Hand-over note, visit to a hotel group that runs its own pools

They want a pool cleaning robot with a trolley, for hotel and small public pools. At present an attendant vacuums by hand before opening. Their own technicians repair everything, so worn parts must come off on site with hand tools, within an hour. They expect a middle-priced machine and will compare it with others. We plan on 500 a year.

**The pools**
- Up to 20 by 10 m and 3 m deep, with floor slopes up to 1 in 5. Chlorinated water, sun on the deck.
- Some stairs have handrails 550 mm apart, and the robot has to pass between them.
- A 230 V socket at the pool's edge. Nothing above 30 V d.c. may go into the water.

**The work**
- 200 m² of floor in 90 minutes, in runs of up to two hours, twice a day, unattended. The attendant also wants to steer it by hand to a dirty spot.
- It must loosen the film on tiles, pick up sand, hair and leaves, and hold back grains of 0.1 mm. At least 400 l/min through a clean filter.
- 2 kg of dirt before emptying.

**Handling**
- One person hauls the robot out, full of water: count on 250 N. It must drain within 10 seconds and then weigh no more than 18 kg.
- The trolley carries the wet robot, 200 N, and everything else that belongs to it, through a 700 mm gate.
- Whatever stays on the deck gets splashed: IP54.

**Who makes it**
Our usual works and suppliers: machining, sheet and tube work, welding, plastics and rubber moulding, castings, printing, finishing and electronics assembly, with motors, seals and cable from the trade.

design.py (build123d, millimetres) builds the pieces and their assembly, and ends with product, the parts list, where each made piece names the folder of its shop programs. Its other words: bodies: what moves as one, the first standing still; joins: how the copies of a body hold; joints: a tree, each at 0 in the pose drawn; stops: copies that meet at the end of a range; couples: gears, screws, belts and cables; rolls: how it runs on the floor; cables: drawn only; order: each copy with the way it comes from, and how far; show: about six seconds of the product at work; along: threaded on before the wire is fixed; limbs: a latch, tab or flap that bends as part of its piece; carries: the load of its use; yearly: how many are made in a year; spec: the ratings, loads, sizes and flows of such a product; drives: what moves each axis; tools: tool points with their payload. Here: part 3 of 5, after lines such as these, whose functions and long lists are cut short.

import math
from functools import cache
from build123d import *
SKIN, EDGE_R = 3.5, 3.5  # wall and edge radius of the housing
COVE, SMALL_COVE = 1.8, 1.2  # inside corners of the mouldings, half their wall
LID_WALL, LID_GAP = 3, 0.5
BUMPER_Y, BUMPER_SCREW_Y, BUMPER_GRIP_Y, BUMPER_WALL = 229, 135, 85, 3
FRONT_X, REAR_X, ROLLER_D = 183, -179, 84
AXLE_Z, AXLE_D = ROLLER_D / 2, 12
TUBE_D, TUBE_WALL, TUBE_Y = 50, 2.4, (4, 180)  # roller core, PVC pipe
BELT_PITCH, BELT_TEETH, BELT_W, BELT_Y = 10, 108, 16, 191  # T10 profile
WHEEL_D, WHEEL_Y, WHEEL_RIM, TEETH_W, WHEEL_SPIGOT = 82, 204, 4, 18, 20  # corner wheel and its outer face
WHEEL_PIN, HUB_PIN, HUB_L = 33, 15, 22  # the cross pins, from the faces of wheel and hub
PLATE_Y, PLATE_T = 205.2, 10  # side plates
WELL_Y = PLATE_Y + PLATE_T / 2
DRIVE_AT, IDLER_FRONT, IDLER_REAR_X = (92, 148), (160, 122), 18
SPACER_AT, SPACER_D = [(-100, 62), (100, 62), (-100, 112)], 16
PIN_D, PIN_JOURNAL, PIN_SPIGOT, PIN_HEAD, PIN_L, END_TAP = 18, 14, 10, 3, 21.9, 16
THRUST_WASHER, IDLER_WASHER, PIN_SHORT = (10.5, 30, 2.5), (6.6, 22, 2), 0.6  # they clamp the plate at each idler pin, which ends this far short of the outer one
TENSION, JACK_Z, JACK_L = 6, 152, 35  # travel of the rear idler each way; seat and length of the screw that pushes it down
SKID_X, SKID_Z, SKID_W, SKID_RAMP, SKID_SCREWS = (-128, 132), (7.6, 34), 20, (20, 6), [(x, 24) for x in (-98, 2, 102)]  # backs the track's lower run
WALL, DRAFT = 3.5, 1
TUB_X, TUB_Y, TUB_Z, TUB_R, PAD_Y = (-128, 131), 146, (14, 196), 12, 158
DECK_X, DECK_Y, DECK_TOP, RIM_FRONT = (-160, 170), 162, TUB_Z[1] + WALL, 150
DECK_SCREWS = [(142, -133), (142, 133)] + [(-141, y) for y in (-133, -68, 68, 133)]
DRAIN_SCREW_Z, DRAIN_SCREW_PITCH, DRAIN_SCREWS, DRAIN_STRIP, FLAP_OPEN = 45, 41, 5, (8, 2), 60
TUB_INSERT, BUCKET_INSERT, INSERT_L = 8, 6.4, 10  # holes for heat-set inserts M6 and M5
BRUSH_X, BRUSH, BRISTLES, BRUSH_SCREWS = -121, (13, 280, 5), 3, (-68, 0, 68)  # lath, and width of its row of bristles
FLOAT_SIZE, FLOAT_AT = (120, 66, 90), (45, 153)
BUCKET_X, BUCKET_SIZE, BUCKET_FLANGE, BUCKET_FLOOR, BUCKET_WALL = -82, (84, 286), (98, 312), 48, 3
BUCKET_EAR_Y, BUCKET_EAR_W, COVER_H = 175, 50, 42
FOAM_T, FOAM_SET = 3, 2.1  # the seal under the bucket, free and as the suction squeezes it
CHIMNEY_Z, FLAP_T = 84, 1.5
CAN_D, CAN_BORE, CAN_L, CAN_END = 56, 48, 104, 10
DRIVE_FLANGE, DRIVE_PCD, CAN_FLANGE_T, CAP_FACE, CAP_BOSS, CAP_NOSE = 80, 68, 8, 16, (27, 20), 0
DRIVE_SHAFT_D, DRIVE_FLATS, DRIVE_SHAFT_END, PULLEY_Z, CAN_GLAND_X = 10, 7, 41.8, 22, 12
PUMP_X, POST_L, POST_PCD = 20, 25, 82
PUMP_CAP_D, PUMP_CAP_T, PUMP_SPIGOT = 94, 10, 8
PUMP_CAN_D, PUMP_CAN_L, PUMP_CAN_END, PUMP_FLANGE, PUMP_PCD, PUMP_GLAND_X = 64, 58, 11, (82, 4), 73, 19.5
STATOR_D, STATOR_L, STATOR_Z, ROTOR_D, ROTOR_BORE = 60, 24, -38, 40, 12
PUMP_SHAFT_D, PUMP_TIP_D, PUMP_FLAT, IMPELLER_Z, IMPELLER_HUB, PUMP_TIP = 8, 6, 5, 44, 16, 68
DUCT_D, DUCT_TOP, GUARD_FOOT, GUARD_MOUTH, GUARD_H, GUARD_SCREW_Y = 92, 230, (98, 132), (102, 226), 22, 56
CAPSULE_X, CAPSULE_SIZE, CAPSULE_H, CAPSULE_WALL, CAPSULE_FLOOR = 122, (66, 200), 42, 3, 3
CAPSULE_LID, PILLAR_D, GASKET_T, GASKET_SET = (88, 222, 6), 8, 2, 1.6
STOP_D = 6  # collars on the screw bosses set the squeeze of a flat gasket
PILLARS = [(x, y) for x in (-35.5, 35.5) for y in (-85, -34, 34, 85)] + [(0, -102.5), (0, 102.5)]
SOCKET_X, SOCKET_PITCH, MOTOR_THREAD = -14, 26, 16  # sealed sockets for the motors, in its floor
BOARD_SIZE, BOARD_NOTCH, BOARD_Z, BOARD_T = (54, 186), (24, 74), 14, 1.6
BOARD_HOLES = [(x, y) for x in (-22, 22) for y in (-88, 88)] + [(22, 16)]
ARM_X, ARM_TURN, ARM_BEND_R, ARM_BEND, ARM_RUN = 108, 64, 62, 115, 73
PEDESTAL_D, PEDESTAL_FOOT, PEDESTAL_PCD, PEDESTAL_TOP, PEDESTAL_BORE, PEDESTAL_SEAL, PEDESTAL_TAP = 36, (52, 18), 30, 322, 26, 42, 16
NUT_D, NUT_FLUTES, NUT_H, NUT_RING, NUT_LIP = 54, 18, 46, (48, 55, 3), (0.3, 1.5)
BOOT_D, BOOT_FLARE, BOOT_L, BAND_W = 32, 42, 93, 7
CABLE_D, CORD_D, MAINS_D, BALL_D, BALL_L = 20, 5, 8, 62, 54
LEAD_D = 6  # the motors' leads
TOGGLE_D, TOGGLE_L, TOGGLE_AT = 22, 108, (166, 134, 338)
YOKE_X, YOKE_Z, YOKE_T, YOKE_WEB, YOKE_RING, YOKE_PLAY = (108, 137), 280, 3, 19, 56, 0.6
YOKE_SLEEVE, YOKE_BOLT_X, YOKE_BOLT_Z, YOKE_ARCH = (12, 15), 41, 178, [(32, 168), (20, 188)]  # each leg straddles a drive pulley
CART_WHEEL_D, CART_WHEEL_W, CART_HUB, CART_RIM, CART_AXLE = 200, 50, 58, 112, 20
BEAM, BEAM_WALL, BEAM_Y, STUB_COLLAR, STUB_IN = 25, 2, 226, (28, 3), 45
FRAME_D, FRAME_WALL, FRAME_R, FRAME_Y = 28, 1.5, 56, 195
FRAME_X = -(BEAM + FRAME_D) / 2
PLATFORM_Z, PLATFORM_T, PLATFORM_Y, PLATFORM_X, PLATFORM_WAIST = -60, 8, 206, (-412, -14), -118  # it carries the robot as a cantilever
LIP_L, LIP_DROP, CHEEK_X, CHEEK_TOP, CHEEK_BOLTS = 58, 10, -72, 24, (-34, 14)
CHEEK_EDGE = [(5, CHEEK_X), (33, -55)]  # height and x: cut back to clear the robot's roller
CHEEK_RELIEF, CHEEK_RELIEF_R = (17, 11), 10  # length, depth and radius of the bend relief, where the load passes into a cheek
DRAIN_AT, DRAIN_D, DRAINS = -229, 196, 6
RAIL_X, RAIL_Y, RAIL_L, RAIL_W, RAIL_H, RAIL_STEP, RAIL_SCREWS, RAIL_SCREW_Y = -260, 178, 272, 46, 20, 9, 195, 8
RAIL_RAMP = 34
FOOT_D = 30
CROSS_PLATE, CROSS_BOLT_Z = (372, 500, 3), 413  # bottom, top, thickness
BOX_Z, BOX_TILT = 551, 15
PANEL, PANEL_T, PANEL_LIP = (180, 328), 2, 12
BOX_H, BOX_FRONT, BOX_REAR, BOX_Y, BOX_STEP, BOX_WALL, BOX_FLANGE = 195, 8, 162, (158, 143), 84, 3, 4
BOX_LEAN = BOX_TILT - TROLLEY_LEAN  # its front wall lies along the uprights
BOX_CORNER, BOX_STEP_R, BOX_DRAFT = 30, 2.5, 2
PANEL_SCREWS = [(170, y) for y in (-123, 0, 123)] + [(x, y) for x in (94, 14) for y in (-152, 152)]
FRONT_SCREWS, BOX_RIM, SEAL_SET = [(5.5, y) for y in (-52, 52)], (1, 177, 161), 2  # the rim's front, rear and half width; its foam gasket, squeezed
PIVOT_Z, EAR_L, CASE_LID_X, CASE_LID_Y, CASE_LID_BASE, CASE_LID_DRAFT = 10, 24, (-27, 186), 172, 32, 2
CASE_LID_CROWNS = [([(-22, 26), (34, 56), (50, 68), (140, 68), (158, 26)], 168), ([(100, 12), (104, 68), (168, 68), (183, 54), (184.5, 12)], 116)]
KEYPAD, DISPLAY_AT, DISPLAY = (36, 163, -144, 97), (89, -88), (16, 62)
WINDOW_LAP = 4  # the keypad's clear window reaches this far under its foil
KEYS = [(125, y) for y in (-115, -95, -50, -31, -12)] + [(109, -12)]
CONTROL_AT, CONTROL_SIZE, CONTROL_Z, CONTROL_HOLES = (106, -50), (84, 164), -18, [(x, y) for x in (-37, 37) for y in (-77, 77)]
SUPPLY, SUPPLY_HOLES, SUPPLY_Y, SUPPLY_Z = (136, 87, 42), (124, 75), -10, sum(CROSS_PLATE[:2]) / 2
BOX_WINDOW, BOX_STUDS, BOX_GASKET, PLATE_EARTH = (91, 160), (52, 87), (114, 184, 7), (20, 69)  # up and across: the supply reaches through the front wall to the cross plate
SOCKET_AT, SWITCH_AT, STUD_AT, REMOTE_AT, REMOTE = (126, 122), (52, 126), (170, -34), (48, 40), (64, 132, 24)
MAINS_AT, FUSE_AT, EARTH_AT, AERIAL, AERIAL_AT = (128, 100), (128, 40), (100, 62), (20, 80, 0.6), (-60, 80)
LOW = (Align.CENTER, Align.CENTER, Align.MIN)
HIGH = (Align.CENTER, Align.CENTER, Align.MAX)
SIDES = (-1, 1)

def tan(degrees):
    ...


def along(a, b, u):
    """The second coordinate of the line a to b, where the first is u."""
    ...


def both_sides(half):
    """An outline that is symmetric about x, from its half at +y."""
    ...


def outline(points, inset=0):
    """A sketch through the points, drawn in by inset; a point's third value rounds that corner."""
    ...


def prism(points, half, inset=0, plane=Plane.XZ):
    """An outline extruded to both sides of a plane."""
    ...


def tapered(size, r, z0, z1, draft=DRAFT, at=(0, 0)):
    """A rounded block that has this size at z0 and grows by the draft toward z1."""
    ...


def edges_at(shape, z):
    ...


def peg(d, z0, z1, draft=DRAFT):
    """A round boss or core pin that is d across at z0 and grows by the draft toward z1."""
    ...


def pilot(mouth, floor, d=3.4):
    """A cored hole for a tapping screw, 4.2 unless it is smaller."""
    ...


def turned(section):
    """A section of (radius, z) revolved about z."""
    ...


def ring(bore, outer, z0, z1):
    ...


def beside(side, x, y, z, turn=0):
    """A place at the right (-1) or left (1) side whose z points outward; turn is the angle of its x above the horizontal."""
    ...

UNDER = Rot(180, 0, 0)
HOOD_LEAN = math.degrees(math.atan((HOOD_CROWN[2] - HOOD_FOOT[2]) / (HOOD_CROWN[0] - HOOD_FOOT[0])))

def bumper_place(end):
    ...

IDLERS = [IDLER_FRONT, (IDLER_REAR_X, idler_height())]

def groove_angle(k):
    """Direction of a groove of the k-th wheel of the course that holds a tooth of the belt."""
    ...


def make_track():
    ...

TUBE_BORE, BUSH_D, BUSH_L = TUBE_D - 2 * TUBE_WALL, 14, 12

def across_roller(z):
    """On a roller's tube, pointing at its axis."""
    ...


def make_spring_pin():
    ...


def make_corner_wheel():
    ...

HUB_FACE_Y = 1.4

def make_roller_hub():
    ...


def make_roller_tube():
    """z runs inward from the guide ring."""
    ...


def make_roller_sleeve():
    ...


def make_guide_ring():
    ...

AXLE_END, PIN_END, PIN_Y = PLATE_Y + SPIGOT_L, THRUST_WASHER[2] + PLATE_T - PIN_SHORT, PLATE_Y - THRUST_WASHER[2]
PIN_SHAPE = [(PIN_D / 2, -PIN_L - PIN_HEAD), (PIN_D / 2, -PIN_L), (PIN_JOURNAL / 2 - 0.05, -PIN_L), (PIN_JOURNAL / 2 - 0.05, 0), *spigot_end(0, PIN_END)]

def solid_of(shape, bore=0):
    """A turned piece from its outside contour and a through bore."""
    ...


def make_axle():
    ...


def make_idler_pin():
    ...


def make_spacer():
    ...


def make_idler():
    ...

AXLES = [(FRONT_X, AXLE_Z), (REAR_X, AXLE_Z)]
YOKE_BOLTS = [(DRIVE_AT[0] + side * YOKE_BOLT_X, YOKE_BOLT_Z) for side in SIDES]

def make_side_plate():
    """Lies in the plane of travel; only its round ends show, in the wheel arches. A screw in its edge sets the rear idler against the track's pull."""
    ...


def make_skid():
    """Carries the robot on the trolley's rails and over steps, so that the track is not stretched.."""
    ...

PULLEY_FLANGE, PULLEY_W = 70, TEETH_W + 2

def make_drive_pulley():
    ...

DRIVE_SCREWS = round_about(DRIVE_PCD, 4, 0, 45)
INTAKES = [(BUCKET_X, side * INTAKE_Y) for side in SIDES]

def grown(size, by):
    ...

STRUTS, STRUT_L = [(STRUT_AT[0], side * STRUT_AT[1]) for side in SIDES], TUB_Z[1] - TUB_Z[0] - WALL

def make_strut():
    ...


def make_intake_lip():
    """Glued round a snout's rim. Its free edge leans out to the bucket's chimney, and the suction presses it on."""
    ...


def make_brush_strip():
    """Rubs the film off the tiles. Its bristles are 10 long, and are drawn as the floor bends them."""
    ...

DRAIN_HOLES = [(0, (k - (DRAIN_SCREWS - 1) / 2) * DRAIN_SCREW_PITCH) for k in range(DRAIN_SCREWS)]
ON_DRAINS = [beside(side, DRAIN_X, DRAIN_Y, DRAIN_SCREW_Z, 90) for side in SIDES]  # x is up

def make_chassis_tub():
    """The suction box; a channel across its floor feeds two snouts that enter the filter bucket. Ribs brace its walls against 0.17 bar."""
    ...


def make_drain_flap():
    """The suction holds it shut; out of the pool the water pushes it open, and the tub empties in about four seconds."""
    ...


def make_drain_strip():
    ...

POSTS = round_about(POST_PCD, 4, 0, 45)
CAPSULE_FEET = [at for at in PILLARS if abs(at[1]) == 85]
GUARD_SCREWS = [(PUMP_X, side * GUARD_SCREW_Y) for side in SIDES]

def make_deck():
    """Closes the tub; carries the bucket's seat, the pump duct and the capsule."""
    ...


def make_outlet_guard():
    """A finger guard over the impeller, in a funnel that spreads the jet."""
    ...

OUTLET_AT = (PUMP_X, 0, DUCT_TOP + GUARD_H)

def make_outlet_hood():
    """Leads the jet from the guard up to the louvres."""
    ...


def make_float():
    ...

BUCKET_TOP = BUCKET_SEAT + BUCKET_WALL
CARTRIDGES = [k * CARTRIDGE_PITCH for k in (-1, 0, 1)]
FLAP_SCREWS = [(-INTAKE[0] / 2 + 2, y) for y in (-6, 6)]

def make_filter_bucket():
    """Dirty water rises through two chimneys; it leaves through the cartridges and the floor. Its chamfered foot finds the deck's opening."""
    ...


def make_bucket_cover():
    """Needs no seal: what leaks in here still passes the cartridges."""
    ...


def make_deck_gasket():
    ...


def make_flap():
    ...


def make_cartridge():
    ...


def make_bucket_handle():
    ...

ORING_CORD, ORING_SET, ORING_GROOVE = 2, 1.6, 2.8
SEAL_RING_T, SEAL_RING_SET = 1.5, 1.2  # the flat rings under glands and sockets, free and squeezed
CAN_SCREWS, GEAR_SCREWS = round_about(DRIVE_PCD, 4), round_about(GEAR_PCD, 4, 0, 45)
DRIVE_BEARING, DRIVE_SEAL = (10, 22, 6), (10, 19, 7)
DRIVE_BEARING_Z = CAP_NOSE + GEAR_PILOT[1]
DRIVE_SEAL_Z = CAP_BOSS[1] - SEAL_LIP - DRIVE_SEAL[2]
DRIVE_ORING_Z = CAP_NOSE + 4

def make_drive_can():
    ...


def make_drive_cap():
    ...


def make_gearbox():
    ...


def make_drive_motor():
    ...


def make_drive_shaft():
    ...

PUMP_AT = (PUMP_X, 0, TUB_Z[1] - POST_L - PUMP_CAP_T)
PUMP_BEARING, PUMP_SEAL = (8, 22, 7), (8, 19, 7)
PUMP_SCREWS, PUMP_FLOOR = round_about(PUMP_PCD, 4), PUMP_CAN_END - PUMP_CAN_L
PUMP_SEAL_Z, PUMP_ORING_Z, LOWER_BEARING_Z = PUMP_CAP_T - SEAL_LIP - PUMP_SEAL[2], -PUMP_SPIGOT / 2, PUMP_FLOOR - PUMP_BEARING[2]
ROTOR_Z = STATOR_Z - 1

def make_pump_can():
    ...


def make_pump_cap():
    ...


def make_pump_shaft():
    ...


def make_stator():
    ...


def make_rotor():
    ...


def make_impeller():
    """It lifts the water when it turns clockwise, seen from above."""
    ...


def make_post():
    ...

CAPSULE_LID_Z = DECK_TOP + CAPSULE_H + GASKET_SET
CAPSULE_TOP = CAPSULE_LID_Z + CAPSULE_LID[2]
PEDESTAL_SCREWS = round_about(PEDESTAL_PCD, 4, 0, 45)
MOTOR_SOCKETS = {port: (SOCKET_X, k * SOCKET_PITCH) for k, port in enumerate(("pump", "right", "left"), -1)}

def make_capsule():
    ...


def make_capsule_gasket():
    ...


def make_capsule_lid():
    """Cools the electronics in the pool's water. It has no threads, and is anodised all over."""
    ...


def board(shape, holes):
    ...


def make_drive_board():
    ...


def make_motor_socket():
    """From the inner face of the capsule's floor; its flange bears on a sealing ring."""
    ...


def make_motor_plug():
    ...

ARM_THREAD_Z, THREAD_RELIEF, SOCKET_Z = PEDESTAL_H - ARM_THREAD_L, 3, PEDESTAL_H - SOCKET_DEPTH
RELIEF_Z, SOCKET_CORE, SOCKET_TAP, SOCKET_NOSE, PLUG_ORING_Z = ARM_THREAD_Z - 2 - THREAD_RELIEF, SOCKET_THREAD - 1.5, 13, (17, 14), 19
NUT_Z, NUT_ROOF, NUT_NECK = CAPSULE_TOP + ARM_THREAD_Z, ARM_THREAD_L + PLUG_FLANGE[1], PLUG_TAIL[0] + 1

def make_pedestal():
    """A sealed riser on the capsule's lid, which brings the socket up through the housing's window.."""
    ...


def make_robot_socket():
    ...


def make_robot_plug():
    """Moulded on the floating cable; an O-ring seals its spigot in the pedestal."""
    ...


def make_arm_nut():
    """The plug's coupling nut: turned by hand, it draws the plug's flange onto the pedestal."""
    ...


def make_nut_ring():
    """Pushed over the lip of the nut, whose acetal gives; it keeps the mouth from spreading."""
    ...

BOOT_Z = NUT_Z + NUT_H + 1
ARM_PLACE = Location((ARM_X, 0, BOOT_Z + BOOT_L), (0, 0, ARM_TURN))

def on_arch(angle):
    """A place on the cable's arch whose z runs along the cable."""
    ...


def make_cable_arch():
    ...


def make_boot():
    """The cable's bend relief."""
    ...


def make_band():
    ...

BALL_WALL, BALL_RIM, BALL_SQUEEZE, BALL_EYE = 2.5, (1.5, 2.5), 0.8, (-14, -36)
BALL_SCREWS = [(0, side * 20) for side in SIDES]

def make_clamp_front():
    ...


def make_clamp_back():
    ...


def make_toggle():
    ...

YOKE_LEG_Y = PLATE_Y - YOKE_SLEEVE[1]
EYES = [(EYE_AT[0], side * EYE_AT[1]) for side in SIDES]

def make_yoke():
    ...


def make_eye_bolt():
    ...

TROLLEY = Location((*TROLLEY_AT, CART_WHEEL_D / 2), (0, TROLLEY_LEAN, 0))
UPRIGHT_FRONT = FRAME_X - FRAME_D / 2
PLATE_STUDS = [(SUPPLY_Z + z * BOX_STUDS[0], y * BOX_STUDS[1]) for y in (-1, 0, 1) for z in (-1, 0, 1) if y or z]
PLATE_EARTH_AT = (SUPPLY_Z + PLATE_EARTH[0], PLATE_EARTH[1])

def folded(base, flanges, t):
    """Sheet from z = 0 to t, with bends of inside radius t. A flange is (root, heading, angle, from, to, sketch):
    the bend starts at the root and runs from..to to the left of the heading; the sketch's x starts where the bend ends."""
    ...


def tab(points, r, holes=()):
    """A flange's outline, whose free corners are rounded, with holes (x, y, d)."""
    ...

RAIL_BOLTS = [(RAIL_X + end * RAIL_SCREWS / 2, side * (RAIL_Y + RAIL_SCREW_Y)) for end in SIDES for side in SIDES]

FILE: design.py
def platform_sheet():
    t, (front, rear) = PLATFORM_T, PLATFORM_X
    root, (long, deep) = FRAME_Y - FRAME_D / 2 - 2 * t, CHEEK_RELIEF
    with BuildSketch() as base:
        add(outline(both_sides([(front, PLATFORM_Y), (PLATFORM_WAIST, PLATFORM_Y), (CHEEK_X - long, root - deep), (CHEEK_X, root - deep), (CHEEK_X, root), (rear, root)])))
        fillet([v for v in base.vertices() if PLATFORM_WAIST - 1 < v.X < CHEEK_X + 1 and abs(abs(v.Y) - root) > 1], CHEEK_RELIEF_R)
        with Locations(*RAIL_BOLTS, (-369, 0), (-45, 82), (-45, -82)):
            Circle(6.6 / 2, mode=Mode.SUBTRACT)
        for k in range(DRAINS):  # a ring of slots drains the plate
            with Locations((DRAIN_AT, 0)):
                SlotArc(Edge.make_circle(DRAIN_D / 2, start_angle=k * 360 / DRAINS + 4, end_angle=(k + 1) * 360 / DRAINS - 4), 4, mode=Mode.SUBTRACT)
    flanges = [((front, 0), 180, -LIP_DROP, -PLATFORM_Y, PLATFORM_Y, tab([(0, -PLATFORM_Y), (LIP_L, -PLATFORM_Y), (LIP_L, PLATFORM_Y), (0, PLATFORM_Y)], 14, [(32, side * 126, 5) for side in SIDES]))]
    for side in SIDES:
        up = -PLATFORM_Z - t
        cheek = tab([(0, -side * CHEEK_X), *[(z, -side * x) for z, x in CHEEK_EDGE], (CHEEK_TOP + up, -side * (FRAME_X - 16)), (CHEEK_TOP + up, -side * rear), (0, -side * rear)], 5, [(z + up, -side * FRAME_X, 6.6) for z in CHEEK_BOLTS])
        flanges.append(((0, side * root), 90 * side, 90, *sorted((-side * CHEEK_X, -side * rear)), cheek))
    return base.sketch, flanges, t


def make_platform():
    return folded(*platform_sheet())


RIB_PLAN, RIB_R = [(-RAIL_L / 2, -RAIL_W / 2), (RAIL_L / 2, -RAIL_W / 2), (RAIL_L / 2, -13), (RAIL_L / 2 - RAIL_RAMP, -1), (RAIL_RAMP - RAIL_L / 2, -1), (-RAIL_L / 2, -13)], 3
RAMPS = [[(end * (RAIL_L / 2 - RAIL_RAMP), RAIL_H), (end * RAIL_L / 2, RAIL_STEP + 0.5)] for end in SIDES]
RAIL_BORE = (11.5, 3.5)


@cache
def make_rail():
    """The flat at +y carries a track on its skid. The rib guides it and lies between the robot's rollers, which hang past its ramps."""
    with BuildPart() as part:
        Box(RAIL_L, RAIL_W, RAIL_STEP, align=LOW)
        extrude(outline(RIB_PLAN), amount=RAIL_H, dir=(0, 0, 1))
        fillet(part.edges().group_by(Axis.Z)[-1], RIB_R)
        add([prism([top, foot, (foot[0], RAIL_H)], RAIL_W / 2) for top, foot in RAMPS], mode=Mode.SUBTRACT)
        with Locations(*[(end * RAIL_SCREWS / 2, RAIL_SCREW_Y, RAIL_STEP) for end in SIDES]):
            CounterBoreHole(6.6 / 2, RAIL_BORE[0] / 2, RAIL_BORE[1])
    return part.part


FOOT_TAP = 18
FOOT_L = CART_WHEEL_D / 2 + PLATFORM_Z - PLATFORM_T


def make_foot():
    """Under a rail's front screw; on a level floor the trolley stands upright on its feet."""
    with BuildPart() as part:
        Cylinder(FOOT_D / 2, FOOT_L - FOOT_D / 2, align=LOW)
        with Locations((0, 0, FOOT_L - FOOT_D / 2)):
            Sphere(FOOT_D / 2)
        Cylinder(3, FOOT_TAP, align=LOW, mode=Mode.SUBTRACT)  # M6
    return part.part


@cache
def make_wheel_centre():
    edge, rim = (CART_HUB - CART_WHEEL_W) / 2 + 3, CART_RIM / 2
    with BuildPart() as part:
        add([ring(CART_RIM - 12, CART_RIM, edge, CART_HUB - edge), ring(CART_AXLE, 38, 0, CART_HUB), ring(30, CART_RIM - 4, CART_HUB / 2 - 2.5, CART_HUB / 2 + 2.5)])
        with Locations((0, 0, CART_HUB / 2)):
            with PolarLocations((rim + 14) / 2, 6):
                Box(rim - 20, 7, CART_WHEEL_W - 14)
    return part.part


@cache
def make_tyre():
    r, rim, w = CART_WHEEL_D / 2, CART_RIM / 2, CART_WHEEL_W / 2
    half = [(rim, w - 3), (rim + 5, w - 3), (rim + 7, w - 1), (rim + 18, w), (r - 14, w - 2), (r - 5, w - 7), (r - 1.5, 12), (r - 1, 9), (r - 2.5, 8.5), (r - 2.5, 7), (r - 0.4, 6.5), (r, 2)]
    return turned([(at, CART_HUB / 2 + z) for at, z in both_sides(half)])


# ======== Control box

CASE = TROLLEY * Location((UPRIGHT_FRONT + SEAL_SET, 0, BOX_Z), (0, BOX_LEAN, 0)) * Pos(-BOX_FRONT)
PIVOT_X = BOX_FRONT - PIVOT_Z * tan(BOX_LEAN) - PIVOT_Z / math.cos(math.radians(BOX_LEAN))
CASE_OPEN = 90 + BOX_LEAN
CASE_LID = CASE * Pos(PIVOT_X, 0, PIVOT_Z) * Rot(0, -CASE_OPEN, 0) * Pos(-PIVOT_X, 0, -PIVOT_Z)
FRONT_WALL = CASE.inverse() * TROLLEY * Location((UPRIGHT_FRONT + SEAL_SET, 0, 0), (0, -90, 0))  # x runs up it, z points out of it
ON_FRONT_WALL = [FRONT_WALL * Pos(*at, SEAL_SET) for at in PLATE_STUDS]
BOX_TOP, RIM_SIZE, RIM_MIDDLE = PANEL_T + SEAL_SET, (BOX_RIM[1] - BOX_RIM[0], 2 * BOX_RIM[2]), (sum(BOX_RIM[:2]) / 2, 0)


def box_plan(depth):
    front, shift = BOX_FRONT + depth * tan(BOX_LEAN), depth * tan(BOX_DRAFT)
    wide, narrow = BOX_Y[0] - shift, BOX_Y[1] - shift
    return both_sides([(front, wide - BOX_CORNER), (front + BOX_CORNER, wide), (BOX_STEP - shift - 4, wide), (BOX_STEP - shift + 2, narrow), (BOX_REAR - shift, narrow)])


def box_section(depth, inset=0):
    with BuildSketch() as plan:
        add(outline(box_plan(depth), inset))
        fillet([v for v in plan.vertices() if abs(v.X - BOX_STEP) < 15], BOX_STEP_R)
        fillet([v for v in plan.vertices() if abs(v.X - BOX_STEP) > 20], 8 - inset)
    return plan.sketch


@cache
def box_body(inset=0):
    with BuildPart() as part:
        loft([Plane.XY.offset(-depth) * box_section(depth, inset) for depth in (BOX_TOP, BOX_H - inset)], ruled=True)
        if inset:
            fillet(edges_at(part, inset - BOX_H), COVE)
    return part.part


@cache
def box_moulding():
    """It has no vents: gaskets seal it to the panel and to the cross plate."""
    with BuildPart() as part:
        add([box_body(), tapered(RIM_SIZE, 4, -BOX_TOP, -BOX_TOP - BOX_FLANGE, -DRAFT, RIM_MIDDLE)])
        fillet(part.faces().filter_by(Plane.XY).sort_by(Axis.Z)[1].inner_wires()[0].edges(), COVE)  # under the rim
        for places, boss, deep in ((PANEL_SCREWS, 15, 13), (FRONT_SCREWS, 5, 8)):
            with Locations(*places):
                add([peg(8, -BOX_TOP - boss, -BOX_TOP - 1), peg(STOP_D, -PANEL_T, -BOX_TOP)])
                add(pilot(-PANEL_T, -PANEL_T - deep), mode=Mode.SUBTRACT)
        with Locations(*ON_FRONT_WALL):
            add(peg(STOP_D + 1.5, 0, -SEAL_SET - 0.5, 10))
        add(box_body(BOX_WALL), mode=Mode.SUBTRACT)
        add(FRONT_WALL * tapered(BOX_WINDOW, 3, -BOX_WALL - 0.5, 0.5, 8, (SUPPLY_Z, 0)), mode=Mode.SUBTRACT)
        for at, d in ((MAINS_AT, 16.2), (FUSE_AT, 12.5)):
            with Locations((*at, -BOX_H)):
                Cylinder(d / 2, BOX_WALL, align=LOW, mode=Mode.SUBTRACT)
    return part.part


def make_control_box():
    with BuildPart() as part:
        add(box_moulding())
        with Locations(*ON_FRONT_WALL):
            Cylinder(4.5 / 2, SEAL_SET + BOX_WALL + 1, align=HIGH, mode=Mode.SUBTRACT)
    return part.part


def box_gasket_outline():
    high, wide, land = BOX_GASKET
    with BuildSketch() as sketch:
        RectangleRounded(*grown((high, wide), land), 3 + land)
        RectangleRounded(high, wide, 3, mode=Mode.SUBTRACT)
    return sketch.sketch


def make_box_gasket():
    """Runs round the window and the studs.."""
    with BuildPart() as part:
        extrude(box_gasket_outline(), amount=FOAM_T)
    return part.part


def panel_gasket_outline():
    with BuildSketch() as sketch:
        with Locations(RIM_MIDDLE):
            RectangleRounded(*RIM_SIZE, 4)
        add(box_section(BOX_TOP, BOX_WALL), mode=Mode.SUBTRACT)
        with Locations(*PANEL_SCREWS):
            Circle(STOP_D / 2 + 0.2, mode=Mode.SUBTRACT)
        with Locations(*[(BOX_RIM[0], y) for _, y in FRONT_SCREWS]):
            RectangleRounded(2 * (FRONT_SCREWS[0][0] - BOX_RIM[0]) + STOP_D + 0.4, STOP_D + 0.4, 2, mode=Mode.SUBTRACT)
    return sketch.sketch


def make_panel_gasket():
    with BuildPart() as part:
        extrude(panel_gasket_outline(), amount=FOAM_T)
    return part.part


CONTROL_POSTS = [(CONTROL_AT[0] + x, CONTROL_AT[1] + y) for x, y in CONTROL_HOLES]
KEYPAD_TAIL, SOCKET_HOLE, SWITCH_HOLE = (125, 15), 24, 22.3


def panel_sheet():
    t, (long, wide) = PANEL_T, PANEL
    end, edge = long - 2 * t, wide / 2 - 2 * t
    with BuildSketch() as base:
        add(outline(both_sides([(0, edge), (EAR_L, edge), (EAR_L, edge - 2), (EAR_L + 3, edge - 2), (EAR_L + 3, edge + 1), (end - 3, edge + 1), (end - 3, edge - 3), (end + 1, edge - 3)])))
        for places, d in ((PANEL_SCREWS + FRONT_SCREWS, 4.5), (CONTROL_POSTS, 4.2), ([EARTH_AT], 4), ([SOCKET_AT], SOCKET_HOLE + 0.2), ([SWITCH_AT], SWITCH_HOLE)):
            with Locations(*places):
                Circle(d / 2, mode=Mode.SUBTRACT)
        with Locations(DISPLAY_AT):
            RectangleRounded(*grown(DISPLAY, WINDOW_LAP + 0.3), 1, mode=Mode.SUBTRACT)
        with Locations(KEYPAD_TAIL):
            SlotOverall(22, 3, mode=Mode.SUBTRACT)
    drop, up = PANEL_LIP - 2 * t, PIVOT_Z - t

    def lip(low, high):
        return low, high, tab([(0, low), (drop, low), (drop, high), (0, high)], 2)

    flanges = [((end + 1, 0), 0, -90, *lip(3 - edge, edge - 3))]
    for side in SIDES:
        flanges.append(((0, side * (edge + 1)), 90 * side, -90, *lip(*sorted((-side * (EAR_L + 3), -side * (end - 3))))))
    for side in SIDES:
        ear = tab([(0, 0), (2, -side * (PIVOT_X - 8)), (up + 8, -side * (PIVOT_X - 8)), (up + 8, -side * (PIVOT_X + 10)), (6, -side * EAR_L), (0, -side * EAR_L)], 2, [(up, -side * PIVOT_X, 5.2)])
        flanges.append(((0, side * edge), 90 * side, 90, *sorted((0, -side * EAR_L)), ear))
    return base.sketch, flanges, t


def make_panel():
    with BuildPart() as part:
        add(folded(*panel_sheet()))
        with Locations(STUD_AT):
            Cylinder(4 / 2, PANEL_T, align=LOW, mode=Mode.SUBTRACT)  # reamed
    return part.part


@cache
def case_lid_body(inset=0):
    """Shut on the box."""
    (front, rear), lean = CASE_LID_X, tan(CASE_LID_DRAFT)

    def tier(profile, half):
        with BuildPart() as tier_part:
            add(prism(profile, half + 5, inset))
            add(prism([(-half - 10 * lean, -10), (half + 10 * lean, -10), (half - 80 * lean, 80), (80 * lean - half, 80)], 260, inset, Plane.YZ), mode=Mode.INTERSECT)
            fillet([e for e in tier_part.edges() if e.center().Z > profile[0][1] + inset + 1], COVE if inset else 2.5)
        return tier_part.part

    with BuildPart() as part:
        add(tier([(front - 10 * lean, -10), (front + CASE_LID_BASE * lean, CASE_LID_BASE), (rear - CASE_LID_BASE * lean, CASE_LID_BASE), (rear + 10 * lean, -10)], CASE_LID_Y))
        add([tier(profile, half) for profile, half in CASE_LID_CROWNS])
        split(bisect_by=Plane.XY.offset(-bool(inset)))
    return part.part


TONGUE, TONGUE_SCREW_Z = (46, 36, 1.5), 13
TONGUE_BARB, TONGUE_PULLED = 2.6, 11  # it snaps under the panel's lip
TONGUE_AT = Location((CASE_LID_X[1] - TONGUE_SCREW_Z * tan(CASE_LID_DRAFT), STUD_AT[1], TONGUE_SCREW_Z), (0, 90 - CASE_LID_DRAFT, 0))
CROWN_FACET = CASE_LID_CROWNS[1][0][2:4]
CROWN_SCREW = Location(Plane((177, -12, along(*CROWN_FACET, 177)), z_dir=(CROWN_FACET[0][1] - CROWN_FACET[1][1], 0, CROWN_FACET[1][0] - CROWN_FACET[0][0])))


def cable_notch():
    return Pos(0, CASE_LID_Y + 40) * prism([(SOCKET_AT[0] - 24, -1), (SOCKET_AT[0] - 18, 28), (SOCKET_AT[0] + 18, 28), (SOCKET_AT[0] + 24, -1)], 46)


@cache
def case_lid_moulding():
    rear = CASE_LID_X[1]
    with BuildPart() as part:
        add(case_lid_body())
        add(case_lid_body(BOX_WALL), mode=Mode.SUBTRACT)
        with Locations(*[(rear - 7, side * 145) for side in SIDES]):  # ribs that rest on the panel
            add(tapered((10, 1.5), 0.5, 0, CASE_LID_BASE - 2, 0.6))
        add(cable_notch(), mode=Mode.SUBTRACT)
    return part.part


def make_box_lid():
    with BuildPart() as part:
        add(case_lid_moulding())
        with Locations(*[beside(side, PIVOT_X, CASE_LID_Y, PIVOT_Z) for side in SIDES]):
            Cylinder(6.2 / 2, 10, mode=Mode.SUBTRACT)
        with Locations(TONGUE_AT, CROWN_SCREW):
            Cylinder(4.5 / 2, 10, mode=Mode.SUBTRACT)
    return part.part


def make_lid_tongue():
    """x runs from its screw to its free end."""
    hook = TONGUE_SCREW_Z + PANEL_LIP + 0.6
    with BuildPart() as part:
        with BuildSketch():
            with Locations((TONGUE[0] / 2 - 8, 0)):
                RectangleRounded(*TONGUE[:2], 4)
            Circle(4.5 / 2, mode=Mode.SUBTRACT)
        extrude(amount=TONGUE[2])
        add(prism([(hook, 0), (hook, -TONGUE_BARB), (hook + 0.8, -TONGUE_BARB), (hook + 7, 0)], TONGUE[1] / 2 - 6))
    return part.part


def control_board_outline():
    with BuildSketch() as sketch:
        RectangleRounded(*CONTROL_SIZE, 2)
    return sketch.sketch


def make_control_board():
    return board(control_board_outline(), CONTROL_HOLES)


KEYPAD_T = 0.8


def make_keypad():
    """Its foil also covers the holes of standoffs, earth stud and tail."""
    x0, x1, y0, y1 = KEYPAD
    with BuildPart() as part:
        with BuildSketch():
            with Locations(((x0 + x1) / 2, (y0 + y1) / 2)):
                RectangleRounded(x1 - x0, y1 - y0, 3)
            with Locations(DISPLAY_AT):
                Rectangle(*DISPLAY, mode=Mode.SUBTRACT)
        extrude(amount=KEYPAD_T)
        with BuildSketch(Plane.XY.offset(KEYPAD_T)):
            with Locations(*KEYS):
                RectangleRounded(13, 16, 2)
        extrude(amount=0.6)
    return part.part


def make_display_window():
    """The clear part of the keypad, laminated to its foil all round."""
    with BuildPart() as part:
        Box(*DISPLAY, KEYPAD_T, align=LOW)
        Box(*grown(DISPLAY, WINDOW_LAP), 1, align=HIGH)
    return part.part


def make_display():
    """Stands on the control board, under the keypad's window."""
    with BuildPart() as part:
        Box(DISPLAY[0] + 12, DISPLAY[1] + 6, -CONTROL_Z - PANEL_T - 0.5, align=LOW)
        Box(*DISPLAY, -CONTROL_Z - 1.5, align=LOW)
    return part.part


def make_aerial():
    with BuildPart() as part:
        Box(*AERIAL, align=LOW)
    return part.part


SUPPLY_TERMINALS = {name: (end * (SUPPLY[0] / 2 - 8.5), y, SUPPLY[2] - 13) for name, end, y in (("L", 1, -19), ("N", 1, -7), ("earth", 1, 5), ("0 V", -1, -8), ("24 V", -1, 8))}
SUPPLY_TAP = 7

def make_power_supply():
    """It has no fan, and sheds its 20 W of loss through its base. Mains goes in at one end, 24 V leaves at the other."""
    long, wide, high = SUPPLY
    with BuildPart() as part:
        Box(long, wide, high, align=LOW)
        with Locations(*[(end * long / 2, 0, high) for end in SIDES]):
            Box(34, wide, 26, mode=Mode.SUBTRACT)
        with Locations(*SUPPLY_TERMINALS.values()):
            Cylinder(3.3, 2.5, align=LOW)
        with GridLocations(*SUPPLY_HOLES, 2, 2):
            Cylinder(2, SUPPLY_TAP, align=LOW, mode=Mode.SUBTRACT)
    return part.part


PLUG_AXIS = 17


def make_box_socket():
    r = SOCKET_HOLE / 2
    return solid_of([(8, -20), (8, -12), (r, -12), (r, 0), (17, 0), (17, 4), (r, 4), (r, 12)])


def make_box_plug():
    """Angled; a lever turns its locking ring."""
    with BuildPart() as part:
        add(Pos(0, 0, 4.5) * tapered((34, 40), 7, 0, 30, -4))
        with Locations(Location((0, 12, PLUG_AXIS), (-90, 0, 0))):
            Cylinder(11.5, 24, align=LOW)
        with Locations((-19, 0, 20)):
            Box(8, 20, 16)
        add(peg(SOCKET_HOLE, 4, 12, 0), mode=Mode.SUBTRACT)
    return part.part


def make_mains_switch():
    with BuildPart() as part:
        add(solid_of([(10, -34), (10, -10), (11, -10), (11, 0), (16, 0), (16, 12), (13, 17)]))
        with Locations((0, 0, 17)):
            Box(30, 7, 12)
    return part.part


def make_fuse_holder():
    return solid_of([(4, -30), (4, -10), (6, -10), (6, 0), (8, 0), (8, 3), (6.5, 3), (6.5, 11)])


def make_lid_stud():
    return solid_of([(2.04, -PANEL_T), (2.04, 0), (5, 0), (5, 2), (2.5, 3), (2.5, 6), (4, 7.5), (4, 9), (2, 11)])


def make_remote():
    wide, long, high = REMOTE
    with BuildPart() as part:
        Box(wide, long, high, align=LOW)
        fillet(part.edges().filter_by(Axis.Z), 4)
        chamfer(part.edges().group_by(Axis.Z)[-1], 1.5)
        with Locations((0, 22, high)):
            Box(wide - 10, 78, 1, mode=Mode.SUBTRACT)
        with Locations(*[(x, y, high - 0.5) for x, y in ((-2, 44), (14, 28), (-2, 28), (-18, 28), (-2, 12))]):
            Box(11, 11, 1.6)
        with Locations(Location((0, -long / 2, high / 2), (90, 0, 0))):
            Cylinder(3, 6, align=LOW)  # the strap's eye
    return part.part


def ribbon(points, start, end):
    """Webbing 20 wide that lies flat along a curve."""
    path = Edge.make_spline([Vector(p) for p in points], tangents=[Vector(start), Vector(end)])
    with BuildPart() as part:
        for k in range(19):
            with BuildSketch(Plane(path @ (k / 18), x_dir=(path % (k / 18)).cross(Vector(0, 0, 1)), z_dir=path % (k / 18))):
                Rectangle(20, 1.2)
        loft()
    return part.part


def make_neck_strap():
    x, y = REMOTE_AT
    return ribbon([(x, y - REMOTE[1] / 2 - 6, 12), (60, -50, 7), (84, -52, 6), (104, -32, 12), (100, -2, 26), (78, 20, 32), (46, 34, 30), (18, 42, 27)], (0, -1, 0), (-1, 0.3, -0.1))


def make_wrist_strap():
    return ribbon([(REMOTE_AT[0] + REMOTE[0] / 2, 66, 8), (94, 78, 14), (90, 102, 36), (102, 126, 49), (122, 130, 49), (139, 105, 46), (163, 96, 18)], (1, 0, 0), (0.6, -0.2, -0.8))


STRAP_LOOP_AT = (112, 143, 51.6)


def make_strap_loop():
    with BuildPart() as part:
        with BuildSketch():
            RectangleRounded(24, 18, 5)
            RectangleRounded(18, 12, 2, mode=Mode.SUBTRACT)
        extrude(amount=1.5, both=True)
        fillet(part.edges().filter_by(Plane.XY), 1.2)
    return part.part


def make_mains_plug():
    with BuildPart() as part:
        Box(96, 50, 44, align=LOW)
        fillet(part.edges(), 8)
        with Locations(*[Location((48, side * 9.5, 22), (0, 90, 0)) for side in SIDES]):
            Cylinder(2.4, 19, align=LOW)
        with Locations((-10, 0, 44)):
            Cylinder(6, 4)  # test button
    return part.part


# ======== Standard parts

HEADS = {"ISO4762": {4: (7, 4), 5: (8.5, 5), 6: (10, 6)}, "ISO7380": {3: (5.7, 1.65), 4: (7.6, 2.2), 5: (9.5, 2.75), 6: (10.5, 3.3)}, "TAPPING": {2.9: (5.5, 2.4), 4.2: (8, 3.5)}}
NUTS = {"ISO10511 M5": (5, 8, 6.2), "ISO10511 M6": (6, 10, 7), "ISO4032 M5": (5, 8, 4.7), "ISO4032 M8": (8, 13, 6.8), "ISO10511 M4": (4, 7, 5),
        "M12x1.5": (12, 15, 2.8), "M16x1.5": (16, 19, 2.8), "M22x1.5": (22, 27, 3), "M24x1.5": (24, 29, 3)}


def hexagon(flats, z0, z1):
    with BuildPart() as part:
        with BuildSketch(Plane.XY.offset(z0)):
            RegularPolygon(flats / 2, 6, major_radius=False)
        extrude(amount=z1 - z0)
    return part.part


@cache
def screw(name):
    kind, size = name.split()
    d, long = (float(v) for v in size.lstrip("M").split("x"))
    tip = 0.8 * d if kind == "TAPPING" else 0.5
    with BuildPart() as part:
        add(solid_of([(d / 2 - min(tip, 0.4 * d), -long), (d / 2, tip - long), (d / 2, 0)]))
        if kind == "ISO4017":
            add(hexagon({5: 8, 8: 13}[d], 0, 0.66 * d))
        else:
            wide, high = HEADS[kind][d]
            crown = [(wide / 2, high - 0.4), (wide / 2 - 0.4, high)] if kind == "ISO4762" else [(wide / 2, high * 0.3), (wide * 0.42, high * 0.7), (wide * 0.28, high)]
            add(solid_of([(wide / 2, 0), *crown]))
            add(hexagon(0.62 * d, 0.4 * high, high), mode=Mode.SUBTRACT)
    return part.part


@cache
def nut(name):
    d, flats, high = NUTS[name]
    with BuildPart() as part:
        add(hexagon(flats, 0, high * (0.75 if "10511" in name else 1)))
        Cylinder(flats * 0.46, high, align=LOW)
        Cylinder(d / 2, high, align=LOW, mode=Mode.SUBTRACT)
    return part.part


def make_dome_nut():
    with BuildPart() as part:
        add(hexagon(13, 0, 6.4))
        add(solid_of([(6.1, 6), (6.1, 10), (5.2, 13), (2.5, 15.5)]))
        Cylinder(4, 9.6, align=LOW, mode=Mode.SUBTRACT)
    return part.part


@cache
def gland(thread, cable):
    flats, high = {12: (15, 22), 16: (19, 25)}[thread]
    with BuildPart() as part:
        add(hexagon(flats, 0, 3.5))
        add(solid_of([(thread / 2, -8), (thread / 2, 5.5), (flats * 0.55, 5.5), (flats * 0.55, high - 5), (flats * 0.4, high)]))
        Cylinder(cable / 2, 2 * high, mode=Mode.SUBTRACT)
    return part.part


@cache
def bearing_ring(size, inner):
    bore, outer, wide = size
    pitch = bore + 0.31 * (outer - bore)
    return ring(bore, pitch, 0, wide) if inner else ring(pitch + 0.1, outer, 0, wide)


def shaft_seal(size):
    r, outer, wide = size[0] / 2, size[1] / 2 + 0.1, size[2]  # its rubber jacket is oversize
    return turned([(r, 0), (outer, 0), (outer, wide), (outer - 1.5, wide), (outer - 1.5, 2), (r + 2, 2), (r + 2, wide - 1), (r, wide - 1.5), (r, wide - 2.5), (r + 0.7, 2), (r, 0.8)])


def oring(bore):
    """As stretched into its groove in a bore of this size."""
    with BuildPart() as part:
        Torus(bore / 2 - ORING_SET / 2, ORING_CORD / 2)
    return part.part


def make_pedestal_oring():
    with BuildPart() as part:
        Torus((PEDESTAL_SEAL + ORING_CORD) / 2, ORING_CORD / 2)
    return part.part


@cache
def sealing_ring(thread, outer):
    """Rubber, under a gland's hexagon or a socket's flange."""
    return ring(thread, outer, (SEAL_RING_SET - SEAL_RING_T) / 2, (SEAL_RING_SET + SEAL_RING_T) / 2)


@cache
def flanged_bush(bore, outer, long, flange, t):
    return turned([(bore / 2 + 0.03, t), (flange / 2, t), (flange / 2, 0), (outer / 2, 0), (outer / 2, t - long + 0.6), (outer / 2 - 0.3, t - long), (bore / 2 + 0.03, t - long)])


@cache
def washer(bore, outer, t):
    return ring(bore, outer, 0, t)


def make_ring_terminal():
    with BuildPart() as part:
        add(washer(4.3, 8, 0.8))
        with Locations((3, 0)):
            Box(7, 4, 0.8, align=(Align.MIN, Align.CENTER, Align.MIN))
        with Locations(Location((9, 0, 2.6), (0, 90, 0))):
            Cylinder(2.6, 10, align=LOW)
    return part.part


def make_tube_plug():
    r, bore = FRAME_D / 2, FRAME_D / 2 - FRAME_WALL
    ribs = [point for z in (-2, -5, -8) for point in ((bore - 0.6, z), (bore + 0.4, z), (bore + 0.4, z - 0.8), (bore - 0.6, z - 2.2))]
    return turned([(0, 3), (r - 2, 3), (r, 1.5), (r, 0), (bore - 0.6, 0), *ribs, (bore - 1, -12), (bore - 2.6, -12), (bore - 2.6, 0), (0, 0)])


def make_thumb_screw():
    return solid_of([(2.5, -12), (2.5, 0), (5, 0), (5, 7), (9, 7.5), (9, 12)])


PIVOT_SHOULDER = CASE_LID_Y - PANEL[1] / 2


def make_pivot_screw():
    with BuildPart() as part:
        add(solid_of([(2.5, -9.5), (2.5, 0), (3, 0), (3, PIVOT_SHOULDER), (6, PIVOT_SHOULDER), (6, PIVOT_SHOULDER + 3), (5, PIVOT_SHOULDER + 4)]))
        add(hexagon(3, PIVOT_SHOULDER + 1.5, PIVOT_SHOULDER + 4), mode=Mode.SUBTRACT)
    return part.part


# ======== Places


def up(z):
    return Pos(0, 0, z)


CORNERS = [(x, side, groove_angle(k)) for x, k in ((FRONT_X, 0), (REAR_X, 4)) for side in SIDES]  # front right, front left, rear right, rear left


def at_rollers(y):
    return [beside(side, x, y, AXLE_Z, turn) for x, side, turn in CORNERS]


def at_sides(points, y):
    return [beside(side, x, y, z) for side in SIDES for x, z in points]


PLATE_FACE, WASHER_T = PLATE_Y + PLATE_T, 3
JACKS = [Pos(IDLER_REAR_X, side * WELL_Y) for side in SIDES]
DRIVES = [beside(side, DRIVE_AT[0], PAD_Y, DRIVE_AT[1], 180) for side in SIDES]  # turned so that their glands clear the motor plugs
SHAFTS = [beside(side, DRIVE_AT[0], PAD_Y, DRIVE_AT[1], groove_angle(2)) for side in SIDES]
PUMP, CAPSULE, BUCKET = Pos(PUMP_AT), Pos(CAPSULE_X, 0, DECK_TOP), Pos(BUCKET_X)
ON_CAPSULE, ON_ARM = Pos(CAPSULE_X, 0, CAPSULE_TOP), Pos(ARM_X, 0, CAPSULE_TOP)
GASKET_SINK = (GASKET_T - GASKET_SET) / 2
BUMPERS = [bumper_place(end) for end in (1, -1)]
BUMPER_SCREWS = [at * Pos(0, side * BUMPER_SCREW_Y) for at in BUMPERS for side in SIDES]
HINGE_WALLS = [wall * math.cos(math.radians(HOOD_LEAN)) for wall in (SKIN, LID_WALL)] * 2
SOCKETS = [CAPSULE * Pos(*at, CAPSULE_FLOOR) for at in MOTOR_SOCKETS.values()]
CAN_GLANDS, PUMP_GLAND = [at * Pos(CAN_GLAND_X, 0, -CAN_L) * UNDER for at in DRIVES], PUMP * Pos(PUMP_GLAND_X, 0, -PUMP_CAN_L) * UNDER
PLUG, BOOT, ON_YOKE = ON_ARM * up(SOCKET_Z), Location((ARM_X, 0, BOOT_Z), (0, 0, ARM_TURN)), up(YOKE_Z + YOKE_T)
CLAMPS = [on_arch(ARM_BEND) * Location(Plane((0, 0, ARM_RUN), x_dir=(0, 0, 1), z_dir=(0, -1, 0))),
          Location((-34, 730, BALL_D / 2 + BALL_RIM[0] + 0.2), (0, 0, 62)) * Rot(-90, 0, 0)]  # on the arch, and further along the cable
TOGGLE = Location(TOGGLE_AT, (90, 0, 0))


def on_uprights(x, heights, facing):
    """Places on both uprights whose z points forward (-1) or back (1)."""
    return [TROLLEY * Location(Plane((x, side * FRAME_Y, z), x_dir=(0, 0, 1), z_dir=(facing, 0, 0))) for side in SIDES for z in heights]


UPRIGHT_BACK = FRAME_X + FRAME_D / 2
STUBS = [TROLLEY * beside(side, 0, BEAM_Y, 0) for side in SIDES]
CHEEKS = [TROLLEY * beside(side, FRAME_X, FRAME_Y, z) for side in SIDES for z in CHEEK_BOLTS]
ON_RAILS = [TROLLEY * Pos(x, y, PLATFORM_Z) for x, y in RAIL_BOLTS]
SUPPLY_PLACE = TROLLEY * Location(Plane((UPRIGHT_FRONT, SUPPLY_Y, SUPPLY_Z), x_dir=(0, 1, 0), z_dir=(1, 0, 0)))
PLATE_BACK, PLATE_FRONT = (TROLLEY * Location((x, 0, 0), (0, -90, 0)) for x in (UPRIGHT_FRONT, UPRIGHT_FRONT - CROSS_PLATE[2]))
IN_BOX = [CASE * at * up(-SEAL_SET - BOX_WALL) * UNDER for at in ON_FRONT_WALL]
MAINS_GLAND = CASE * Pos(*MAINS_AT, -BOX_H) * UNDER
CONTROL = CASE * Pos(*CONTROL_AT, CONTROL_Z) * UNDER
PIVOTS = [CASE * beside(side, PIVOT_X, PANEL[1] / 2, PIVOT_Z) for side in SIDES]
EARTHS = [CASE * Pos(*EARTH_AT, -PANEL_T) * UNDER, PLATE_BACK * Pos(PLATE_EARTH_AT) * Rot(0, 180, 0)]  # under the panel, and on the cross plate
ON_REAR_WALL = CASE * Location((BOX_REAR - BOX_WALL - AERIAL_AT[1] * tan(BOX_DRAFT), AERIAL_AT[0], -AERIAL_AT[1]), (0, BOX_DRAFT - 90, 0))
MAINS_PLUG = Location((1400, -470, 0), (0, 0, -74))

if __name__ == "__main__":
    assembly = Compound(children=[
        Location() * make_chassis_tub(),  # Chassis tub-1
        *[at * ring(6, TUB_INSERT, -INSERT_L, 0) for at in at_sides(SPACER_AT, PAD_Y)],  # Tub insert
        *[at * make_drain_flap() for at in ON_DRAINS],  # Drain flap
        *[at * up(FLAP_T) * make_drain_strip() for at in ON_DRAINS],  # Drain strip
        *[at * Pos(*hole, FLAP_T + DRAIN_STRIP[1]) * screw("TAPPING 2.9x9.5") for at in ON_DRAINS for hole in DRAIN_HOLES],  # Drain screw
        *[Pos(x, y) * make_intake_lip() for x, y in INTAKES],  # Intake lip
        Pos(BRUSH_X, 0, TUB_Z[0]) * make_brush_strip(),  # Brush strip-1
        *[Pos(BRUSH_X, y, TUB_Z[0] - BRUSH[2] / 2) * UNDER * screw("TAPPING 2.9x9.5") for y in BRUSH_SCREWS],  # Brush screw
        *[at * make_spacer() for at in at_sides(SPACER_AT, PLATE_Y)],  # Spacer
        *[Location((0, side * WELL_Y, 0), (90, 0, 0)) * make_side_plate() for side in SIDES],  # Side plate
        *[at * washer(6.4, 17, WASHER_T) for at in at_sides(SPACER_AT, PLATE_FACE)],  # Spacer washer
        *[at * screw("ISO7380 M6x70") for at in at_sides(SPACER_AT, PLATE_FACE + WASHER_T)],  # Spacer screw
        *[beside(1, x, 0, z) * make_axle() for x, z in AXLES],  # Axle
        *[at * washer(6.4, 17, WASHER_T) for at in at_sides(AXLES, PLATE_FACE)],  # Axle washer
        *[at * screw("ISO7380 M6x16") for at in at_sides(AXLES, PLATE_FACE + WASHER_T)],  # Axle screw
        *[at * make_idler_pin() for at in at_sides(IDLERS, PIN_Y)],  # Idler pin
        *[at * make_idler() for at in at_sides(IDLERS, PIN_Y - PIN_L + 0.2)],  # Idler
        *[at * washer(*THRUST_WASHER) for at in at_sides(IDLERS, PIN_Y)],  # Thrust washer
        *[at * washer(*IDLER_WASHER) for at in at_sides(IDLERS, PLATE_FACE)],  # Idler washer
        *[at * screw("ISO7380 M6x16") for at in at_sides(IDLERS, PLATE_FACE + IDLER_WASHER[2])],  # Idler screw
        *[at * up(IDLERS[1][1] + PIN_SHAPE[-2][0] + JACK_L) * screw(f"ISO4017 M5x{JACK_L}") for at in JACKS],  # Jack screw
        *[at * up(JACK_Z) * nut("ISO4032 M5") for at in JACKS],  # Jack nut
        *[Location((0, side * (PLATE_Y - SKID_W / 2), 0), (90, 0, 0)) * make_skid() for side in SIDES],  # Skid
        *[at * screw("TAPPING 4.2x25") for at in at_sides(SKID_SCREWS, PLATE_FACE)],  # Skid screw
        *[Location((0, side * BELT_Y, 0), (90, 0, 0)) * make_track() for side in SIDES],  # Track
        *[at * UNDER * make_corner_wheel() for at in at_rollers(WHEEL_Y)],  # Corner wheel
        *[at * make_guide_ring() for at in at_rollers(TUBE_Y[1])],  # Guide ring
        *[at * UNDER * make_roller_tube() for at in at_rollers(TUBE_Y[1])],  # Roller tube
        *[at * UNDER * make_roller_sleeve() for at in at_rollers(TUBE_Y[1])],  # Roller sleeve
        *[at * make_roller_hub() for at in at_rollers(HUB_FACE_Y)],  # Roller hub
        *[at * across_roller(-WHEEL_PIN) * make_spring_pin() for at in at_rollers(WHEEL_Y)],  # Wheel pin
        *[at * across_roller(HUB_PIN) * make_spring_pin() for at in at_rollers(HUB_FACE_Y)],  # Hub pin
        *[at * flanged_bush(AXLE_D, BUSH_D, BUSH_L, 20, 1) for at in at_rollers(WHEEL_Y)],  # Wheel bush
        *[at * UNDER * flanged_bush(AXLE_D, BUSH_D, BUSH_L, 20, 1) for at in at_rollers(HUB_FACE_Y)],  # Hub bush

        *[at * make_drive_can() for at in DRIVES],  # Drive can
        *[at * make_drive_cap() for at in DRIVES],  # Drive cap
        *[at * up(CAP_NOSE) * make_gearbox() for at in DRIVES],  # Gearbox
        *[at * up(CAP_NOSE) * make_drive_motor() for at in DRIVES],  # Drive motor
        *[at * make_drive_shaft() for at in SHAFTS],  # Drive shaft
        *[at * up(DRIVE_BEARING_Z) * bearing_ring(DRIVE_BEARING, False) for at in DRIVES],  # Drive bearing outer
        *[at * up(DRIVE_BEARING_Z) * bearing_ring(DRIVE_BEARING, True) for at in DRIVES],  # Drive bearing inner
        *[at * up(DRIVE_SEAL_Z) * shaft_seal(DRIVE_SEAL) for at in DRIVES],  # Drive seal
        *[at * up(DRIVE_ORING_Z) * oring(CAN_BORE) for at in DRIVES],  # Drive O-ring
        *[at * hole * up(CAP_FACE) * washer(4.1, 7, 1) for at in DRIVES for hole in GEAR_SCREWS],  # Sealing washer
        *[at * hole * up(CAP_FACE + 1) * screw("ISO4762 M4x25") for at in DRIVES for hole in GEAR_SCREWS],  # Gearbox screw
        *[at * hole * up(CAP_FACE) * screw("ISO4762 M4x16") for at in DRIVES for hole in CAN_SCREWS],  # Can screw
        *[at * hole * up(CAP_FACE) * screw("TAPPING 4.2x25") for at in DRIVES for hole in DRIVE_SCREWS],  # Drive screw
        *[at * sealing_ring(12, 15) for at in CAN_GLANDS],  # Drive gland seal
        *[at * up(SEAL_RING_SET) * gland(12, LEAD_D) for at in CAN_GLANDS],  # Drive gland
        *[at * up(PULLEY_Z) * make_drive_pulley() for at in SHAFTS],  # Drive pulley
        *[at * up(PULLEY_Z + PULLEY_W) * washer(4.3, 12, 1) for at in SHAFTS],  # Pulley washer
        *[at * up(PULLEY_Z + PULLEY_W + 1) * screw("ISO7380 M4x10") for at in SHAFTS],  # Pulley screw

        *[Pos(x, y, TUB_Z[0] + WALL) * make_strut() for x, y in STRUTS],  # Strut
        Location() * make_deck(),  # Deck-1
        *[Pos(x, y, DECK_TOP) * screw("TAPPING 4.2x16") for x, y in DECK_SCREWS],  # Deck screw
        *[Pos(FLOAT_AT[0], side * FLOAT_AT[1], DECK_TOP) * make_float() for side in SIDES],  # Float
        PUMP * make_pump_can(),  # Pump can-1
        PUMP * make_pump_cap(),  # Pump cap-1
        PUMP * up(STATOR_Z) * make_stator(),  # Pump stator-1
        PUMP * up(ROTOR_Z) * make_rotor(),  # Pump rotor-1
        PUMP * make_pump_shaft(),  # Pump shaft-1
        *[PUMP * up(z) * bearing_ring(PUMP_BEARING, False) for z in (LOWER_BEARING_Z, -PUMP_SPIGOT)],  # Pump bearing outer
        *[PUMP * up(z) * bearing_ring(PUMP_BEARING, True) for z in (LOWER_BEARING_Z, -PUMP_SPIGOT)],  # Pump bearing inner
        PUMP * up(PUMP_SEAL_Z) * shaft_seal(PUMP_SEAL),  # Pump seal-1
        PUMP * up(PUMP_ORING_Z) * oring(STATOR_D),  # Pump O-ring-1
        *[PUMP * hole * up(-PUMP_FLANGE[1]) * UNDER * screw("ISO4762 M4x12") for hole in PUMP_SCREWS],  # Pump screw
        PUMP_GLAND * sealing_ring(12, 15),  # Pump gland seal-1
        PUMP_GLAND * up(SEAL_RING_SET) * gland(12, LEAD_D),  # Pump gland-1
        *[PUMP * hole * up(PUMP_CAP_T) * make_post() for hole in POSTS],  # Post
        *[Pos(PUMP_X, 0, DECK_TOP) * hole * screw("ISO7380 M4x12") for hole in POSTS],  # Post screw
        PUMP * up(IMPELLER_Z) * make_impeller(),  # Impeller-1
        PUMP * up(IMPELLER_Z + IMPELLER_HUB) * nut("ISO10511 M6"),  # Impeller nut-1
        Pos(PUMP_X, 0, DUCT_TOP) * make_outlet_guard(),  # Outlet guard-1
        Pos(OUTLET_AT) * make_outlet_hood(),  # Outlet hood-1
        *[Pos(x, y, DUCT_TOP + 3) * screw("TAPPING 4.2x16") for x, y in GUARD_SCREWS],  # Guard screw

        CAPSULE * make_capsule(),  # Capsule-1
        *[CAPSULE * Pos(x, y, -WALL) * UNDER * screw("TAPPING 4.2x19") for x, y in CAPSULE_FEET],  # Capsule screw
        *[at * sealing_ring(MOTOR_THREAD, 21) for at in SOCKETS],  # Motor socket seal
        *[at * make_motor_socket() for at in SOCKETS],  # Motor socket
        *[at * up(-CAPSULE_FLOOR) * UNDER * nut("M16x1.5") for at in SOCKETS],  # Motor socket nut
        *[at * make_motor_plug() for at in SOCKETS],  # Motor plug
        CAPSULE * up(BOARD_Z) * make_drive_board(),  # Drive board-1
        *[CAPSULE * Pos(*at, BOARD_Z + BOARD_T) * screw("TAPPING 2.9x9.5") for at in BOARD_HOLES],  # Board screw
        CAPSULE * up(CAPSULE_H - GASKET_SINK) * make_capsule_gasket(),  # Capsule gasket-1
        Pos(CAPSULE_X, 0, CAPSULE_LID_Z) * make_capsule_lid(),  # Capsule lid-1
        *[ON_CAPSULE * Pos(at) * screw("TAPPING 4.2x25") for at in PILLARS],  # Capsule lid screw
        ON_ARM * make_pedestal(),  # Pedestal-1
        ON_ARM * up(ORING_SET / 2) * make_pedestal_oring(),  # Pedestal O-ring-1
        *[ON_ARM * hole * up(-CAPSULE_LID[2]) * UNDER * screw("ISO4762 M4x20") for hole in PEDESTAL_SCREWS],  # Pedestal screw
        PLUG * make_robot_socket(),  # Robot socket-1
        PLUG * make_robot_plug(),  # Robot plug-1
        ARM_PLACE * make_cable_arch(),  # Cable arch-1
        PLUG * up(PLUG_ORING_Z) * oring(PEDESTAL_BORE),  # Plug O-ring-1
        Pos(ARM_X, 0, NUT_Z) * make_arm_nut(),  # Arm nut-1
        Pos(ARM_X, 0, NUT_Z + NUT_LIP[1]) * make_nut_ring(),  # Nut ring-1
        BOOT * make_boot(),  # Boot-1
        BOOT * up(BOOT_L - BAND_W - 0.5) * make_band(),  # Band-1
        *[at * make_clamp_front() for at in CLAMPS],  # Clamp front
        *[at * UNDER * make_clamp_back() for at in CLAMPS],  # Clamp back
        *[at * Pos(*hole, 6) * screw("TAPPING 4.2x19") for at in CLAMPS for hole in BALL_SCREWS],  # Clamp screw
        up(YOKE_Z) * make_yoke(),  # Yoke-1
        *[ON_YOKE * Pos(at) * make_eye_bolt() for at in EYES],  # Eye bolt
        *[Pos(*at, YOKE_Z) * UNDER * nut("ISO10511 M6") for at in EYES],  # Eye nut
        *[at * ring(6.4, YOKE_SLEEVE[0], 0, YOKE_SLEEVE[1]) for at in at_sides(YOKE_BOLTS, YOKE_LEG_Y)],  # Yoke sleeve
        *[at * washer(6.4, 12, 1.6) for at in at_sides(YOKE_BOLTS, PLATE_FACE)],  # Yoke washer
        *[at * screw("ISO7380 M6x40") for at in at_sides(YOKE_BOLTS, PLATE_FACE + 1.6)],  # Yoke bolt
        *[at * UNDER * nut("ISO10511 M6") for at in at_sides(YOKE_BOLTS, YOKE_LEG_Y - YOKE_T)],  # Yoke nut
        TOGGLE * make_toggle(),  # Toggle-1

        BUCKET * up(DECK_TOP) * make_deck_gasket(),  # Deck gasket-1
        BUCKET * make_filter_bucket(),  # Filter bucket-1
        *[BUCKET * Pos(0, side * BUCKET_EAR_Y, BUCKET_TOP) * ring(5, BUCKET_INSERT, -INSERT_L, 0) for side in SIDES],  # Bucket insert
        *[Pos(x, y, CHIMNEY_Z) * make_flap() for x, y in INTAKES],  # Flap
        *[Pos(x, y, CHIMNEY_Z + FLAP_T) * Pos(at) * screw("TAPPING 2.9x9.5") for x, y in INTAKES for at in FLAP_SCREWS],  # Flap screw
        *[BUCKET * Pos(0, y, BUCKET_FLOOR + BUCKET_WALL) * make_cartridge() for y in CARTRIDGES],  # Cartridge
        BUCKET * up(BUCKET_TOP) * make_bucket_cover(),  # Bucket cover-1
        *[BUCKET * Pos(0, side * BUCKET_EAR_Y, BUCKET_TOP + BUCKET_WALL) * make_thumb_screw() for side in SIDES],  # Thumb screw
        BUCKET * up(BUCKET_TOP + COVER_H) * make_bucket_handle(),  # Bucket handle-1
